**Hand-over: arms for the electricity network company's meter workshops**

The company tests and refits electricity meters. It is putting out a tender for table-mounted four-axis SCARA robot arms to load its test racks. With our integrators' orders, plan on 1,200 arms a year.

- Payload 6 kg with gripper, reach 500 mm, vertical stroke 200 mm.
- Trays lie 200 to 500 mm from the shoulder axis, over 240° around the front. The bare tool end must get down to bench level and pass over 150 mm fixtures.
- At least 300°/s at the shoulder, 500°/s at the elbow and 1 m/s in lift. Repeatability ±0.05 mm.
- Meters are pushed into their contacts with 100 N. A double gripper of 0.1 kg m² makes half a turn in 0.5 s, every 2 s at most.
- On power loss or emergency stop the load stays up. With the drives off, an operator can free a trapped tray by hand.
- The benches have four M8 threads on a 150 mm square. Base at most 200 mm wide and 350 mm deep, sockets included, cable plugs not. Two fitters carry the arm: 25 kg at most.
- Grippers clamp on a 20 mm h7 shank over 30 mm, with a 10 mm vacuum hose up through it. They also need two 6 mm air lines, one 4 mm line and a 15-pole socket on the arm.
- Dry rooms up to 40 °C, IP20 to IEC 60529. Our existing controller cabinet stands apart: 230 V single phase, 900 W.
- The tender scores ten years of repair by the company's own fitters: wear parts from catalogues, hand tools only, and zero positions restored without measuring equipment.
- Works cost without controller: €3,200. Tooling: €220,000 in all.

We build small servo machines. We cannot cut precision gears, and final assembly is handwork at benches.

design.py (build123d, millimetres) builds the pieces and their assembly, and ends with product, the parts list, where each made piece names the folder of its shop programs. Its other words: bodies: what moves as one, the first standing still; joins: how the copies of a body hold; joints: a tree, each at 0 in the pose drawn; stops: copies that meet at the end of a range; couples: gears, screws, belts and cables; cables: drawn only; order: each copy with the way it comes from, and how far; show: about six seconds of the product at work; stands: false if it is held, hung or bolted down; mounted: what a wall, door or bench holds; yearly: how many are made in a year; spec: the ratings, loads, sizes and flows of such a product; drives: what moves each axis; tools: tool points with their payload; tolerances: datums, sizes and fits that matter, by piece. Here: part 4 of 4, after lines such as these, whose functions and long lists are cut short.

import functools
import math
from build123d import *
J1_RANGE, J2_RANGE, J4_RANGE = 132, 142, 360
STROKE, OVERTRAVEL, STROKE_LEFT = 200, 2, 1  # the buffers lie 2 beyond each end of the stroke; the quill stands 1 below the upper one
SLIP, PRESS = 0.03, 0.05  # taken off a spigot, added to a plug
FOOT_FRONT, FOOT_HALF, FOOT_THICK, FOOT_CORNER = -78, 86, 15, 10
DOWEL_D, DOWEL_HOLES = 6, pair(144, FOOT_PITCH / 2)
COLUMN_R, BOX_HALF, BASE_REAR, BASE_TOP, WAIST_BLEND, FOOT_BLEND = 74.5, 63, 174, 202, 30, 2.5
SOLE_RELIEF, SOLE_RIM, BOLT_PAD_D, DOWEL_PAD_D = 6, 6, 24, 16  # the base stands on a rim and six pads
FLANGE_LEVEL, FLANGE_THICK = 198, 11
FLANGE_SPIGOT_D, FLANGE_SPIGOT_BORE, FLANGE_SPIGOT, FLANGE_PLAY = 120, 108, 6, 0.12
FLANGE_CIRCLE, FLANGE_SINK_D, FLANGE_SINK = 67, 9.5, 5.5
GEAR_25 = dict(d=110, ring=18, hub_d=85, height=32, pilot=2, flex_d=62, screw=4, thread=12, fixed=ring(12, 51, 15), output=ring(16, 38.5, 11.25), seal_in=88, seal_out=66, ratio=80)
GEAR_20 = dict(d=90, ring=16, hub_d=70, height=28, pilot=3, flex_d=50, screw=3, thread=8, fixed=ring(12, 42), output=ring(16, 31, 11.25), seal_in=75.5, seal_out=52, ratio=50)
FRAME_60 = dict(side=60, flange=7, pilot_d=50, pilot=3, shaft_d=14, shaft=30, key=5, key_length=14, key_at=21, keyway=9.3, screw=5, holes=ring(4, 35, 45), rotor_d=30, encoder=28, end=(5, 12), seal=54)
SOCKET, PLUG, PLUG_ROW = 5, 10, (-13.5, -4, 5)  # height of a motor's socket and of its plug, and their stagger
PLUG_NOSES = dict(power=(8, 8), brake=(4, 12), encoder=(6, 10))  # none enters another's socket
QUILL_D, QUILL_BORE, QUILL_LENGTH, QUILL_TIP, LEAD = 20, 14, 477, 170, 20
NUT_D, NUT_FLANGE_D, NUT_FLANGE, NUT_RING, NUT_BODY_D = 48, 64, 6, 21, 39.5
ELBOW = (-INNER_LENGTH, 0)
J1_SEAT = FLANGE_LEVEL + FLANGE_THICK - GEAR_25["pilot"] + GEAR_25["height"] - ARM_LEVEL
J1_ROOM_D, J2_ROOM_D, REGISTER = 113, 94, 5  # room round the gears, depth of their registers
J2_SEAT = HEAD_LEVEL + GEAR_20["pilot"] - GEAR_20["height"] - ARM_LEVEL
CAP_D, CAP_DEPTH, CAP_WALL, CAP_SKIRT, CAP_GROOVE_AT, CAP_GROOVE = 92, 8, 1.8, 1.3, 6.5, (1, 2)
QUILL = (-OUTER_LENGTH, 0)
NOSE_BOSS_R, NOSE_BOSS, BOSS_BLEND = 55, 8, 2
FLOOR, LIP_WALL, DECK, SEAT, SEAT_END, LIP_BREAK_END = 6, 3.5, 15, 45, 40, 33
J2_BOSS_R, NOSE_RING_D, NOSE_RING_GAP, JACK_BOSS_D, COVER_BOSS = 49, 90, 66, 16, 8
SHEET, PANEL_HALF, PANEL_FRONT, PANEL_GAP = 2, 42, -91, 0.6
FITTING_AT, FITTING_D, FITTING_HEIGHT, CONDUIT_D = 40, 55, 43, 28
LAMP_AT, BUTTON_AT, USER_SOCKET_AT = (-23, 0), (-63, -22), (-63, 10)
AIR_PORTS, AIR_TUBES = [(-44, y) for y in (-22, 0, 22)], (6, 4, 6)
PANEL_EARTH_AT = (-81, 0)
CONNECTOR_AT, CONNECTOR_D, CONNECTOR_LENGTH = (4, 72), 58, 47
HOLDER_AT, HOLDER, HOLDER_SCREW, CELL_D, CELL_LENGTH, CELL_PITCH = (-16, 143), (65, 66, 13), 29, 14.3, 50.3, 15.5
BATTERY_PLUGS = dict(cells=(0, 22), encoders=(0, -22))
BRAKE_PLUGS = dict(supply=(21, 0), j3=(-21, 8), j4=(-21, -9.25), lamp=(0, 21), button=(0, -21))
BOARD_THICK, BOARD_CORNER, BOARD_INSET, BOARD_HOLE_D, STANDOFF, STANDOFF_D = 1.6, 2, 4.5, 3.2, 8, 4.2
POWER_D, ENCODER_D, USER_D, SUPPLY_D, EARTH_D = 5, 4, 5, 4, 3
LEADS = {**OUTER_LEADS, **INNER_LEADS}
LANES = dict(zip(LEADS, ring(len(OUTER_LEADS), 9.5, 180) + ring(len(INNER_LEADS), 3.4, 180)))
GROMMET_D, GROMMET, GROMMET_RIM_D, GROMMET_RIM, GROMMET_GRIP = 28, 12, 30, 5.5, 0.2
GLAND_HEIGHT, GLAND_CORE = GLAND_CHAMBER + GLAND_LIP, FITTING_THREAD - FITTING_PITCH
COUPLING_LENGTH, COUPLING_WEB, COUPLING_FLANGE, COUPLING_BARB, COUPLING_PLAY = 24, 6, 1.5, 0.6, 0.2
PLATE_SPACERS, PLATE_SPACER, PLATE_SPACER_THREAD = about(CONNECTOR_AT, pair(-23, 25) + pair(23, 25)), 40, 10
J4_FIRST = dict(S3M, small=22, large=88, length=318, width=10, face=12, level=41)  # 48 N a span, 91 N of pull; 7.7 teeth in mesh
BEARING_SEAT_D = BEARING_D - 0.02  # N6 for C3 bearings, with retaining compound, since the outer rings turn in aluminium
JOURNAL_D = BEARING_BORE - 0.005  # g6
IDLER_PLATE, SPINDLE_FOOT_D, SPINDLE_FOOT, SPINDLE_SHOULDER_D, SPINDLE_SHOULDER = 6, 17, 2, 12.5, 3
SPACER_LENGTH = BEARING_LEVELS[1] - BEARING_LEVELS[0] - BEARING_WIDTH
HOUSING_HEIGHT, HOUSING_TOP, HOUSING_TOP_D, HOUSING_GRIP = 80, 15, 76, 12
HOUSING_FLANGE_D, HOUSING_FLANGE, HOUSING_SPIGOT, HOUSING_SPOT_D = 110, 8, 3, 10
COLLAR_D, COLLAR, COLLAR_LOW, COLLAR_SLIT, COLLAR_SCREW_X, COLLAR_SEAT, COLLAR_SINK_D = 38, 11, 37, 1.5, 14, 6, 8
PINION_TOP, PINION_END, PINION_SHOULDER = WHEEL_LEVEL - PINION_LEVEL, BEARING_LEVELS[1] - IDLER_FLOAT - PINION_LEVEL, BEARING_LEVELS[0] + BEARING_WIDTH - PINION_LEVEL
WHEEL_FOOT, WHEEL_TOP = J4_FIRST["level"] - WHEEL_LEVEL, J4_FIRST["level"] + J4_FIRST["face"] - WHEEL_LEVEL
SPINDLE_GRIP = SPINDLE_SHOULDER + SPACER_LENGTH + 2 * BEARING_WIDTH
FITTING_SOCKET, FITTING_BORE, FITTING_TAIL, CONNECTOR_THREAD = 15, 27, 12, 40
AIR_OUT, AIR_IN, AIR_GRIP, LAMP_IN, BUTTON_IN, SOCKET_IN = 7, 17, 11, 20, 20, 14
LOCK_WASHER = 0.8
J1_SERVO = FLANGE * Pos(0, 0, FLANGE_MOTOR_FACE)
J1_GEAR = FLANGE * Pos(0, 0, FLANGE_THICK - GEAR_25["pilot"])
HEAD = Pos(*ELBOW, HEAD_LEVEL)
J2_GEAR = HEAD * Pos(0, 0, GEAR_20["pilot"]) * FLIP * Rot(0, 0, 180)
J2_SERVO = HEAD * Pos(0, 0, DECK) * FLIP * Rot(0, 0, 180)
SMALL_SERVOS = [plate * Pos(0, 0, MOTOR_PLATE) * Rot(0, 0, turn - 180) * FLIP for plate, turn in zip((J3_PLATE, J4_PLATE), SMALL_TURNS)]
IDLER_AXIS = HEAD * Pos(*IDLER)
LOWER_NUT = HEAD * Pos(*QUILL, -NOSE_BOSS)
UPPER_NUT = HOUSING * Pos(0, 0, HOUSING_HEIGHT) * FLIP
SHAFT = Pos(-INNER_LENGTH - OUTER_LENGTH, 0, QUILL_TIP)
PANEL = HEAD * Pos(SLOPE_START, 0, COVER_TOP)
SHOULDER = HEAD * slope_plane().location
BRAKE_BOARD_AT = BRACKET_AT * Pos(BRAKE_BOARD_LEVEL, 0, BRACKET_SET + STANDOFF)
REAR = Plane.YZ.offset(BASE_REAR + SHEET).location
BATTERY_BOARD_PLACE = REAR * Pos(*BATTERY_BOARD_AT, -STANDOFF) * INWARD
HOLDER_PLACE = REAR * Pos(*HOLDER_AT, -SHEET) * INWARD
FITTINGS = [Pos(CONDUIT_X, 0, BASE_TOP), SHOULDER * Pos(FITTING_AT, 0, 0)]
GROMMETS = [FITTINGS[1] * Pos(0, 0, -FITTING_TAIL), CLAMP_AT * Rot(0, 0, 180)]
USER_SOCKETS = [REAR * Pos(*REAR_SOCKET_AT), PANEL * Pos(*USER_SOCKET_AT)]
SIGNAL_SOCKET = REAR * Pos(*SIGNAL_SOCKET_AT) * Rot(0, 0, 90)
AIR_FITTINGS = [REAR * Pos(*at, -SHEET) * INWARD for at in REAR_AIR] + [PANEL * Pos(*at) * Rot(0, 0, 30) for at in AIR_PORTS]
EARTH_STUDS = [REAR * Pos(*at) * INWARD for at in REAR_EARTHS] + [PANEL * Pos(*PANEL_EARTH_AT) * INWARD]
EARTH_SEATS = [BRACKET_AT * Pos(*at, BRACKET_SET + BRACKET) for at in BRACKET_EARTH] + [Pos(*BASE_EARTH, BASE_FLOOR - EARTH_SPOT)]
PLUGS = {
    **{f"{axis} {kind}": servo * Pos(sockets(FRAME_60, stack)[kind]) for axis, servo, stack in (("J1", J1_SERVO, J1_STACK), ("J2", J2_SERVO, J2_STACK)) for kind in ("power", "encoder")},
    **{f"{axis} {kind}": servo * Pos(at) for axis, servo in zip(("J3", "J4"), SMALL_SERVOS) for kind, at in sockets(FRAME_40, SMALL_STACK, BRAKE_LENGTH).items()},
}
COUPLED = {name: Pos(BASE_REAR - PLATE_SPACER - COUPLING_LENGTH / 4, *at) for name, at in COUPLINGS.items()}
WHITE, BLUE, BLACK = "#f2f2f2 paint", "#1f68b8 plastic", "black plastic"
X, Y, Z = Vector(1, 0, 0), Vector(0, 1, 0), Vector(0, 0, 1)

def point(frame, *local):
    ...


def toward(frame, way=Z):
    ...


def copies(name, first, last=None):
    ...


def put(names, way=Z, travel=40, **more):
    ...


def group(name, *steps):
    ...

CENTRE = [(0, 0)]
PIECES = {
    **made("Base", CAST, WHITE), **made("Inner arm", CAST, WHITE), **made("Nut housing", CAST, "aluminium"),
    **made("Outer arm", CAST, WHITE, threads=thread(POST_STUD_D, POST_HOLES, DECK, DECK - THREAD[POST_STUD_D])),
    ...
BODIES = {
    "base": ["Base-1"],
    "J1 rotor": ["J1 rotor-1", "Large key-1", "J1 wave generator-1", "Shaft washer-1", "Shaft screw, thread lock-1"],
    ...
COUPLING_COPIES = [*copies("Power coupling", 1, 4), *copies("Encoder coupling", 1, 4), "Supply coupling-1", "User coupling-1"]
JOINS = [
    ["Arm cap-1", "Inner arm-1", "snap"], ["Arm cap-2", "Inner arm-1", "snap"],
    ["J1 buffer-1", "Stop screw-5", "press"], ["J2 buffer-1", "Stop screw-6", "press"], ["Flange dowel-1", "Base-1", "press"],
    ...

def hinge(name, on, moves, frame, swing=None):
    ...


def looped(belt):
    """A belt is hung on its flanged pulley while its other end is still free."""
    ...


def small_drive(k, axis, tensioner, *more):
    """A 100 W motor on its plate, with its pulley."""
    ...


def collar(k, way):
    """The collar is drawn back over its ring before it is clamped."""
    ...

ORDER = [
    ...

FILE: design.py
    group("J1 drive", ["J1 flange-1"], put("Motor seal-1", -Z), put(["J1 motor-1", "J1 rotor-1", "J1 encoder-1"], -Z), put(copies("Large motor screw", 1, 4), -Z, 130), put(["Power plug-1", "Encoder plug-1"], X, 10),
          put("Large key-1", X, 6), put("J1 input seal-1"), put(["J1 flexspline-1", "J1 circular spline-1"]), put(copies("J1 gear screw, thread lock", 1, 12)),
          put("J1 wave generator-1"), put("Shaft washer-1"), put("Shaft screw, thread lock-1")),
    put("@J1 drive", Z, 140), put(copies("Flange screw", 1, 8)),
    group("inner arm", ["Inner arm-1"], put("Stop screw-5", -Z), put("J1 buffer-1", -Z, 12), put(copies("Stop screw", 3, 4)), put("J1 output seal-1", -Z), put("J2 output seal-1")),
    put("@inner arm"), put(copies("J1 output screw, thread lock", 1, 16)), put("Arm cap-1", Z, 15),
    group("idler pulley", ["Idler pinion-1"], put("Pinion flange-1", -Z, 10), put("Idler wheel-1", Z, 12), put(["Idler bearing inner ring-1", "Idler bearing outer ring-1"], -Z, 12),
          put("Idler spacer-1", Z, 30), put(["Idler bearing inner ring-2", "Idler bearing outer ring-2"], Z, 12), looped("J4 quill belt-1")),
    group("idler", ["Idler plate-1"], put("Idler foot-1"), put("@idler pulley"), put("Idler spindle-1", Z, 50)),
    group("quill", ["Quill-1", "Nut bearing-2", "Screw nut-1"], put("Screw nut pulley-1", -Z, 220), put(copies("Pulley screw, thread lock", 1, 4), -Z),
          put("Stop cup-1", Z, 250), put("Stop pad-2", Z, 240), *collar(2, Z)),
    small_drive(1, "J3", [put("Tension nut-1", X, 5), put("J3 tension screw-1", X, 22)]),
    small_drive(2, "J4", [put("J4 tension screw-1", X, 22), put("Tension nut-2", -X, 12)], looped("J4 motor belt-1")),
    group("bracket", ["Harness bracket-1"], put(copies("Standoff", 5, 8), X, 12), put("Brake board-1", -X, 10), put(copies("Board screw", 5, 8), -X, 10), put(copies("Earth washer", 1, 2), -X, 10), put(copies("Earth screw", 1, 2), -X, 10)),
    group("outer arm", ["Outer arm-1"], put("Stop screw-6", -Z), put("J2 buffer-1", -Z, 12),
          put("Motor seal-2", Z, 60), put(["J2 motor-1", "J2 rotor-1", "J2 encoder-1"], Z, 80), put(copies("Large motor screw", 5, 8), Z, 110),
          put("Large key-2", -X, 6), put("J2 input seal-1", -Z), put(["J2 flexspline-1", "J2 circular spline-1"], -Z), put(copies("J2 gear screw, thread lock", 1, 12), -Z),
          put("J2 wave generator-1", -Z), put("Shaft washer-2", -Z), put("Shaft screw, thread lock-2", -Z),
          put(["Nut bearing-1", "Spline nut-1"], -Z), put(copies("Nut flange screw", 1, 6), -Z), put("Stop pad-1", -Z, 15), put("Spline nut pulley-1", Z, 50), put(copies("Spline pulley screw, thread lock", 1, 4), Z, 50),
          put("@idler", Z, 50), put(copies("Slot washer", 1, 2)), put(copies("Idler plate screw", 1, 2), Z, 50), put("Idler tension screw, nylon patch-1", Z, 55),
          put("Nut housing-1"), put(copies("Housing screw", 1, 4), Z, 100),
          put(copies("J4 post", 1, 3), Z, 60), put("@J4 drive", Z, 90), put(copies("Plate washer", 5, 7), Z, 120), put(copies("Motor plate screw", 5, 7), Z, 120),
          put(copies("J3 post", 1, 4), Z, 60), put("@J3 drive", Z, 90), looped("J3 belt-1"), put("@quill", Z, 240), put(copies("Stop cup screw", 1, 6)),
          put(copies("Plate washer", 1, 4), Z, 120), put(copies("Motor plate screw", 1, 4), Z, 120),
          put(["Power plug-2", "Encoder plug-2"], -X, 10), put(["Power plug-3", "Brake plug-1", "Encoder plug-3"], X, 10), put(["Power plug-4", "Brake plug-2", "Encoder plug-4"], -Y, 10),
          put("Nut cover-1", -Z, 100), put(copies("Nut cover screw, nylon patch", 1, 3), -Z), *collar(1, -Z),
          put(copies("Panel post", 1, 2), Z, 60), put("@bracket", Z, 120), put(copies("Bracket screw", 1, 2), X, 20)),
    put("@outer arm", Z, 30), put(copies("J2 output screw, thread lock", 1, 16), -Z), put("Arm cap-2", -Z, 15),
    put("Main cover-1", Z, 380), put(copies("Cover screw, nylon patch", 1, 4), Z, 230),
    group("user panel", ["User panel-1"], put("Earth stud-4", Z, 12), put("Earth washer-7", -Z, 12), put("Earth nut-4", -Z, 12),
          put("Conduit fitting-2", toward(SHOULDER), 15), put("Harness grommet-1", -toward(SHOULDER), 15), put("Gland nut-1", -toward(SHOULDER), 20),
          put(["Status lamp-1", "Brake release button-1", *copies("Air fitting", 3, 4), "Small air fitting-2"], Z, 25),
          put(["Lamp ring-1", "Button ring-1", *copies("Air fitting nut", 4, 6)], -Z, 22), put("User socket-2", -Z, 12), put(copies("Jack post", 5, 6), Z, 10)),
    put("@user panel", Z, 50), put(copies("User panel screw", 1, 4), Z, 15), put(copies("User panel screw", 5, 6), toward(SHOULDER), 15),
    # The lower grommet comes down through the conduit's hole with the harness, and is swung into its clamp.
    put("Conduit fitting-1"), put("Harness clamp-1", X, 75), put("Harness grommet-2", X, 70), put("Harness clamp-2", X, 55), put(copies("Clamp washer", 1, 2), X, 45), put(copies("Clamp screw, nylon patch", 1, 2), X, 85),
    group("couplings", ["Coupling plate-1"], put(COUPLING_COPIES, X, 22)),
    group("rear panel", ["Rear panel-1"], put([*copies("Standoff", 1, 4), *copies("Earth stud", 1, 3), *copies("Spacer stud", 1, 4)], X, 12), put(copies("Earth washer", 4, 6), -X, 12), put(copies("Earth nut", 1, 3), -X, 12), put("Power connector-1", X, 20),
          put(["Connector ring-1", *copies("Air fitting", 1, 2), "Small air fitting-1", "User socket-1", "Signal connector-1"], -X, 20), put(copies("Air fitting nut", 1, 3), X, 20), put(copies("Jack post", 1, 4), X, 10),
          put("Cell holder-1", -X, 10), put(copies("Holder screw", 1, 2), X, 10), put("Battery board-1", -X, 10), put(copies("Board screw", 1, 4), -X, 10), put(copies("Encoder cell", 1, 4), -X, 20),
          put(copies("Plate spacer", 1, 4), -X, 12), put("@couplings", -X, 15), put(copies("Coupling plate screw", 1, 4), -X, 12)),
    # With the panel held 150 off the base, the plugs, the air tubes and two earth lugs go on; the service loops fold in behind it.
    put("@rear panel", X, 150), put(copies("Rear panel screw", 1, 6), X, 15),
]


# ---------------------------------------------------------------- harness
def on(body, frame, local, way):
    return [body, point(frame, *local), toward(frame, way)]


def in_head(x, y, z, way):
    return on("outer arm", HEAD, (x, y, z), way)


def in_base(x, y, z, way):
    return ["base", Vector(x, y, z), way]


def in_conduit(a=0, b=0):
    """Up from the base's fitting, over the arch and into the panel's fitting; a toward the arch's inside, b across."""
    low, high = FITTINGS
    return [on("base", low, (-a, b, FITTING_SOCKET), Z), on("base", low, (-a - 5, b, 310), Z), on("inner arm", Pos(-42, 0, 656), (0, b, -a), -X), on("outer arm", high, (a, b, FITTING_HEIGHT + 10), -Z), on("outer arm", high, (a, b, FITTING_SOCKET), -Z)]


def coupled(name, *along):
    return [on("base", COUPLED[name], (at, 0, 0), -X) for at in along]


def parted(name, d, finish, source, *way):
    """A short tail from the rear panel to a coupling's socket, and the lead that goes on from its plug."""
    end, web = COUPLING_LENGTH / 2, COUPLING_WEB / 2
    return [lead(d, finish, source, *coupled(name, end, web)), lead(d, finish, *coupled(name, -web, -end), *way)]


def trunk(name, finish, source, *ends):
    """From the rear panel round a service loop to the clamp in the base, up the conduit and through the gland to an end in the outer arm.
    Between its two grommets the bundle is laid with a slow twist, so that no lead is stretched as the arch turns; it is drawn straight."""
    (a, b), low, (upper, lower), (x, z), r = LANES[name], FITTINGS[0], GROMMETS, LOOP_CENTRE, LOOP_RADIUS
    start = point(COUPLED[name]) if name in COUPLED else source[1]
    loop = [in_base(*SWAGS[name], Vector(x - r - start.X, b - start.Y, 0)), in_base(x - r - a, b, z, Z), in_base(x, b, z + r + a, X)]
    clamp = [on("base", lower, (a, -b, at), Z) for at in (-GROMMET_RIM, GROMMET)]
    gland = [on("outer arm", upper, (a, b, at), -Z) for at in (GROMMET, FITTING_TAIL - SHEET - GLAND_HEIGHT)]
    way = [*loop, *clamp, on("base", low, (-BUNCHED * a, BUNCHED * b, -FITTING_TAIL), Z), *in_conduit(BUNCHED * a, BUNCHED * b), *gland, *ends]
    if name in COUPLED:
        return parted(name, LEADS[name], finish, source, *way)
    return [lead(LEADS[name], finish, source, in_base(BASE_REAR - PLATE_SPACER, source[1].Y, source[1].Z - SAG, -X - Z / 3), *way)]


def under_j1(name, d, finish, source, swag):
    """The leads of J1 have their service loop under the motor."""
    x, plug_y, _ = plug_end(name, "base")[1]
    return parted(name, d, finish, source, in_base(*swag, -X), in_base(-10, plug_y, 16, -X), in_base(-30, plug_y, 36, Z), in_base(-10, plug_y, 56, X), in_base(x - 20, plug_y, 56, X), in_base(x, plug_y, 76, Z), plug_end(name, "base"))


def lead(d, finish, *through):
    return dict(d=d, finish=finish, through=list(through))


def pole(y, z):
    return on("base", REAR * Pos(*CONNECTOR_AT), (y, z, -FITTING_TAIL), -Z)


def signal_pole(along, way=-1):
    return on("base", SIGNAL_SOCKET, (0, along, -SOCKET_IN), Z * way)


def plug_end(name, body="outer arm"):
    return on(body, PLUGS[name], (PLUG / 2, 0, -PLUG_NOSES[name.split()[1]][1] / 2 - 1), Z)


def plug_way(name, rise):
    return on("outer arm", PLUGS[name], (PLUG / 2, 0, -rise), Z)


def on_board(name, way, along=0):
    body, frame, at = ("base", BATTERY_BOARD_PLACE, BATTERY_PLUGS[name]) if name in BATTERY_PLUGS else ("outer arm", BRAKE_BOARD_AT, BRAKE_PLUGS[name])
    return on(body, frame, (at[0] + along, at[1], BOARD_THICK), Z * way)


def under_panel(at, depth):
    return on("outer arm", PANEL, (*at, -depth), Z)


def rear_stud(k, way):
    return on("base", EARTH_STUDS[k], (0, 0, 10), Z * way)


def earth_screw(k, way):
    return on("outer arm" if k < 2 else "base", EARTH_SEATS[k], (0, 0, 4 + LOCK_WASHER), Z * way)


BUNCHED = 0.85  # the leads lie closer in the conduit than in the grommets, 0.4 clear of its wall
# The loops let the rear panel be drawn 150 off the base. The bundle goes round one bend together, and each lead then hangs through its own lowest place.
LOOP_CENTRE, LOOP_RADIUS, SAG = (94, 84), 32, 5
SWAGS = {"J2 power": (79, -2, 44), "J3 power": (78, 4, 58), "J4 power": (75, 5, 51), "J2 encoder": (88, 12, 31), "J3 encoder": (85, -16, 20), "J4 encoder": (81, -33, 46),
         "24 V": (72, 22, 47), "user line": (76, 24, 57), "earth": (87, -31, 39), "air 1": (101, -21, 25), "air 2": (92, -28, 65), "air 3": (99, -13, 50)}
POWER, SIGNAL, EARTH, AIR = "orange rubber", "grey rubber", "green rubber", "#4aa0e0 plastic"
# Supply, all from the controller; it holds the breaker, and its two-channel stop circuit cuts the four drives and the brake outputs.
# Power connector, 17 pins: U, V, W and earth of four motors, and the frame's earth. Nothing of low voltage passes it.
#   Drives J1 to J4: 200 V three-phase, 2.8 / 1.6 / 1.1 / 1.1 A rated, three times that at peak; a 4 x 0.5 mm2 lead to each motor's power plug.
# Signal connector, 25 of 37 poles: 5 V, 0 V, data pair and screen of four encoders, and five for the brake board. Its shell takes the outer screen.
#   Encoders: 5 V 0.2 A from each drive; a screened lead of three pairs to each encoder's plug.
#   Back-up: four 3.6 V cells, 0.1 mA; the third pair of each encoder lead runs to its own two poles on the battery board.
#   24 V 1 A: one lead to the brake board, with the two brake outputs (relay contacts) and the lamp output; from there a pair each to the J3 and J4 brakes (0.3 A), the lamp and the release button.
# User line: 15 cores, 30 V 1 A, socket to socket. Air: 6, 4 and 6 mm, 10 bar.
# Earth, one lug a terminal: connector to the rear panel; rear panel to the base and to the bracket, which bonds the outer arm; bracket to the user panel.
# User panel, conduit, fittings, grommets and leads are made up and tested as one harness; ring lugs and the boards' plugs are left out
CABLES = [
    dict(d=CONDUIT_D, finish=BLACK, through=in_conduit()),  # a bought, finely corrugated polyamide conduit, 28 x 23, that bends to R45; drawn as a smooth cable
    *under_j1("J1 power", POWER_D, POWER, pole(8.5, -9), (57, -1, 27)),
    *under_j1("J1 encoder", ENCODER_D, SIGNAL, signal_pole(-13), (60, 22, 18)),
    *trunk("J2 power", POWER, pole(-8.5, -9), plug_way("J2 power", 60), plug_end("J2 power")),
    *trunk("J2 encoder", SIGNAL, signal_pole(0), plug_way("J2 encoder", 40), plug_end("J2 encoder")),
    *trunk("J3 power", POWER, pole(-8.5, 9), in_head(-40, -12, 204, -X), in_head(-94, 13, 188, -X), plug_end("J3 power")),
    *trunk("J3 encoder", SIGNAL, signal_pole(13), in_head(-30, -6, 210, -X), in_head(-100, -5, 228, -X), plug_end("J3 encoder")),
    *trunk("J4 power", POWER, pole(8.5, 9), plug_way("J4 power", 50), plug_end("J4 power")),
    *trunk("J4 encoder", SIGNAL, signal_pole(24), in_head(-55, -24, 196, -X), plug_end("J4 encoder")),
    *trunk("24 V", "red rubber", signal_pole(-24), in_head(4, 0, 200, -Z), on_board("supply", -1)),
    *trunk("earth", EARTH, rear_stud(2, 1), in_head(2, -9, 160, -Z), earth_screw(0, -1)),
    *trunk("user line", "black rubber", on("base", USER_SOCKETS[0], (0, 0, -SOCKET_IN), -Z), in_head(-42, 10, 208, -X), under_panel(USER_SOCKET_AT, SOCKET_IN)),
    *[tube for k, at in enumerate(AIR_PORTS) for tube in trunk(f"air {k + 1}", AIR, on("base", AIR_FITTINGS[k], (0, 0, AIR_OUT), Z), in_head(-28, at[1], 218, -X), under_panel(at, AIR_IN))],
    lead(EARTH_D, EARTH, pole(15, 0), in_base(BASE_REAR - 23, 30, 80, Y + 0.7 * Z), rear_stud(0, -1)),
    lead(EARTH_D, EARTH, rear_stud(1, 1), in_base(100, 44, 100, -X), in_base(56, 44, 56, -Z), in_base(92, 36, 14, X - Y / 2), on("base", EARTH_SEATS[2], (-3, 0, 3), X)),
    lead(EARTH_D, EARTH, earth_screw(1, 1), in_head(-20, 24, 165, Z), in_head(-60, 22, 200, -X), under_panel(PANEL_EARTH_AT, 10)),
    lead(3, "red rubber", on_board("j3", 1), in_head(-50, 14, 196, Z - X), in_head(-102, 4, 208, -X), plug_end("J3 brake")),
    lead(3, "red rubber", on_board("j4", 1), in_head(-52, -28, 163, -X), plug_end("J4 brake")),
    *[lead(1.6, finish, on_board(name, 1, pole_at), under_panel((x - pole_at, y), depth))
      for name, (x, y), depth in (("lamp", LAMP_AT, LAMP_IN), ("button", BUTTON_AT, BUTTON_IN)) for finish, pole_at in (("red rubber", -1), ("black rubber", 1))],
    lead(3, "red rubber", on("base", HOLDER_PLACE, (-HOLDER[0] / 2 + 12, HOLDER[1] / 2 - 3, HOLDER[2]), Z), in_base(BASE_REAR - 24, 18, 170, Y - Z / 4), on_board("cells", -1)),
    lead(3, "red rubber", on_board("encoders", 1), in_base(BASE_REAR - 30, 33.5, 100, -Z), in_base(BASE_REAR - 30, 33.5, 46, -Z), signal_pole(-19, 1)),
]

LOWEST = STROKE_LEFT - STROKE - 2 * OVERTRAVEL


def sized(band, *places):
    """Round features that keep to a band, each as (diameter, z) about the piece's axis."""
    return [dict(at=[d / 2, 0, z], size=band) for d, z in places]


def register(axis, d, z, band="H7", position=0.05):
    return dict(at=[axis[0] - d / 2, axis[1], z], size=band, position=position, ra=1.6)


def seat_face(at, place=0.03):
    return dict(at=at, place=place, parallel=0.02, ra=1.6)


TOLERANCES = {name: dict(general="ISO 2768-mK", features=features) for name, features in {
    "Idler pinion": sized("JS6", (BEARING_SEAT_D, PINION_SHOULDER - 2), (BEARING_SEAT_D + PRESS, PINION_END - 3)),
    "Idler wheel": sized("JS6", (BEARING_SEAT_D, WHEEL_TOP - 2)),
    "Idler spindle": sized("h6", (JOURNAL_D, SPINDLE_GRIP / 2)),
    "Idler spacer": [dict(at=[SPINDLE_SHOULDER_D / 2 - 0.5, 0, SPACER_LENGTH], place=0.05)],
    "J1 flange": sized("H7", (GEAR_25["d"], FLANGE_THICK - 1.2), (FRAME_60["pilot_d"], 2)) + sized("h7", (FLANGE_SPIGOT_D - FLANGE_PLAY, -2)) + [seat_face((30, 0, FLANGE_THICK - GEAR_25["pilot"]))],
    "Nut housing": sized("H7", (NUT_D, HOUSING_HEIGHT - 6)) + sized("h7", (NOSE_RING_D - SLIP, -1)),
    "Screw nut pulley": sized("H7", (NUT_BODY_D, -0.8)),
    "Spline nut pulley": sized("H7", (NUT_BODY_D, -0.8)),
    "Stop collar": sized("H7", (-QUILL_D, COLLAR / 2)),
}.items()}

# The castings set the robot's geometry. Datum A is the face that each stands on, flat within 0.02 (the sole 0.03); B and C are the bores that locate it.
# Each link is 250 +-0.025 long. Each seat is parallel to A within 0.02, so J2 leans 0.3 mrad to J1 at most, and the quill 0.3 to J2.
DOWEL_BORES = [register(at, DOWEL_D, FOOT_THICK / 2) for at in DOWEL_HOLES]
HUB_REGISTERS = [register(CENTRE[0], GEAR_25["hub_d"], J1_SEAT - REGISTER / 2), register(ELBOW, GEAR_20["hub_d"], J2_SEAT + REGISTER / 2)]
HEAD_REGISTERS = [register(CENTRE[0], GEAR_20["d"], GEAR_20["pilot"] / 2), register(QUILL, NUT_D, -NOSE_BOSS / 2)]
TOLERANCES |= {name: dict(general="ISO 2768-mK", datums=[face, *[bore["at"] for bore in bores]], features=bores + features) for name, face, bores, features in [
    ("Base", (0, FOOT_HALF - SOLE_RIM / 2, 0), DOWEL_BORES, [seat_face((0, FLANGE_CIRCLE, FLANGE_LEVEL)), register(CENTRE[0], FLANGE_SPIGOT_D, FLANGE_LEVEL - FLANGE_SPIGOT / 2, "H8", 0.1)]),
    ("Inner arm", (20, 0, J1_SEAT), HUB_REGISTERS, [seat_face((ELBOW[0] + 20, 0, J2_SEAT)), seat_face((ELBOW[0] + 20, 0, CAP_DEPTH)), register(ELBOW, CAP_D, CAP_DEPTH / 2)]),
    ("Outer arm", (30, 0, GEAR_20["pilot"]), HEAD_REGISTERS, [seat_face((QUILL[0] - 30, 0, -NOSE_BOSS)), seat_face((QUILL[0] - 50, 0, SEAT), 0.05),
                                                             register(CENTRE[0], FRAME_60["pilot_d"], DECK / 2, position=0.04), register(QUILL, NOSE_RING_D, SEAT - HOUSING_SPIGOT / 2)]),
]}

product = {
    "name": "Four-axis SCARA robot arm",
    "yearly": 1200,
    "pieces": PIECES,
    "bodies": BODIES,
    "joins": JOINS,
    "joints": [
        hinge("J1", "base", "inner arm", J1_GEAR * Pos(0, 0, GEAR_25["ring"] / 2 + 2), J1_RANGE),
        hinge("J2", "inner arm", "outer arm", J2_GEAR * Pos(0, 0, GEAR_20["ring"] / 2 + 2), J2_RANGE),
        hinge("J4", "outer arm", "spline nut", LOWER_NUT, J4_RANGE),
        dict(name="J3", type="slide", on="spline nut", moves="quill", at=point(LOWER_NUT), axis=Z, range=[LOWEST, STROKE_LEFT]),  # buffer to buffer; the controller uses the middle 200
        hinge("J1 rotor", "base", "J1 rotor", J1_SERVO),
        hinge("J2 rotor", "outer arm", "J2 rotor", J2_SERVO),
        hinge("screw nut", "outer arm", "screw nut", UPPER_NUT),
        hinge("J3 rotor", "outer arm", "J3 rotor", SMALL_SERVOS[0]),
        hinge("idler", "outer arm", "idler", IDLER_AXIS * Pos(0, 0, J4_FIRST["level"])),
        hinge("J4 rotor", "outer arm", "J4 rotor", SMALL_SERVOS[1]),
    ],
    "stops": [dict(joint="J3", at=STROKE_LEFT, between=["Quill buffer-1", "Stop pad-1"]), dict(joint="J3", at=LOWEST, between=["Quill buffer-2", "Stop pad-2"])],
    "couples": [
        dict(follows="J1 rotor", drive="J1", ratio=GEAR_25["ratio"] + 1, between=["J1 wave generator-1", "J1 circular spline-1"], unit=True),
        dict(follows="J2 rotor", drive="J2", ratio=-GEAR_20["ratio"] - 1, between=["J2 wave generator-1", "J2 circular spline-1"], unit=True),
        dict(follows="screw nut", drive="J3", ratio=-360 / LEAD, between=["Screw nut-1", "Quill-1"], unit=True),  # it also turns along with J4, to keep the height
        dict(follows="J3 rotor", drive="screw nut", between=["J3 motor pulley-1", "Screw nut pulley-1"], belt="J3 belt-1"),
        dict(follows="idler", drive="J4", between=["Idler pinion-1", "Spline nut pulley-1"], belt="J4 quill belt-1"),
        dict(follows="J4 rotor", drive="idler", between=["J4 motor pulley-1", "Idler wheel-1"], belt="J4 motor belt-1"),
    ],
    # J1 and J2: the gears' ratings, which the motors give at 61 and 77% efficiency. J3: 0.32 N m x 1.5 on a lead of 20, at 83%. J4: 0.32 N m x 11.1, at 90%.
    "drives": [
        dict(joint="J1", by=["J1 motor-1", "J1 rotor-1"], rated=63, peak=137, speed=375, brake=False),
        dict(joint="J2", by=["J2 motor-1", "J2 rotor-1"], rated=25, peak=56, speed=600, brake=False),
        dict(joint="J3", by=["Small motor-1", "Small rotor-1"], rated=125, peak=375, speed=1100, brake=True, **{"with": "J4"}),
        dict(joint="J4", by=["Small motor-2", "Small rotor-2"], rated=3.2, peak=9.5, speed=2000, brake=True),
    ],
    "tools": [{"on": "Quill-1", "at": point(SHAFT), "payload_kg": 6}],
    "tolerances": TOLERANCES,
    "cables": CABLES,
    "order": ORDER,
    "show": [
        {"move": {"J1": 50, "J2": 65, "J4": 90}, "seconds": 1},
        {"move": {"J3": -150}, "seconds": 0.6},
        {"move": {"J3": -20}, "seconds": 0.5},
        {"move": {"J1": -45, "J2": -80, "J4": -270}, "seconds": 1.6},
        {"move": {"J3": -150}, "seconds": 0.6},
        {"move": {"J3": 0}, "seconds": 0.6},
        {"move": {"J1": 0, "J2": 0, "J4": 0}, "seconds": 1.1},
    ],
    "stands": False,
    "mounted": ["Base-1"],
    "spec": {"grams": 18000, "volts": 230, "watts": 900, "ip": 20, "mates": [["Base-1", "holes 150"]]},
}
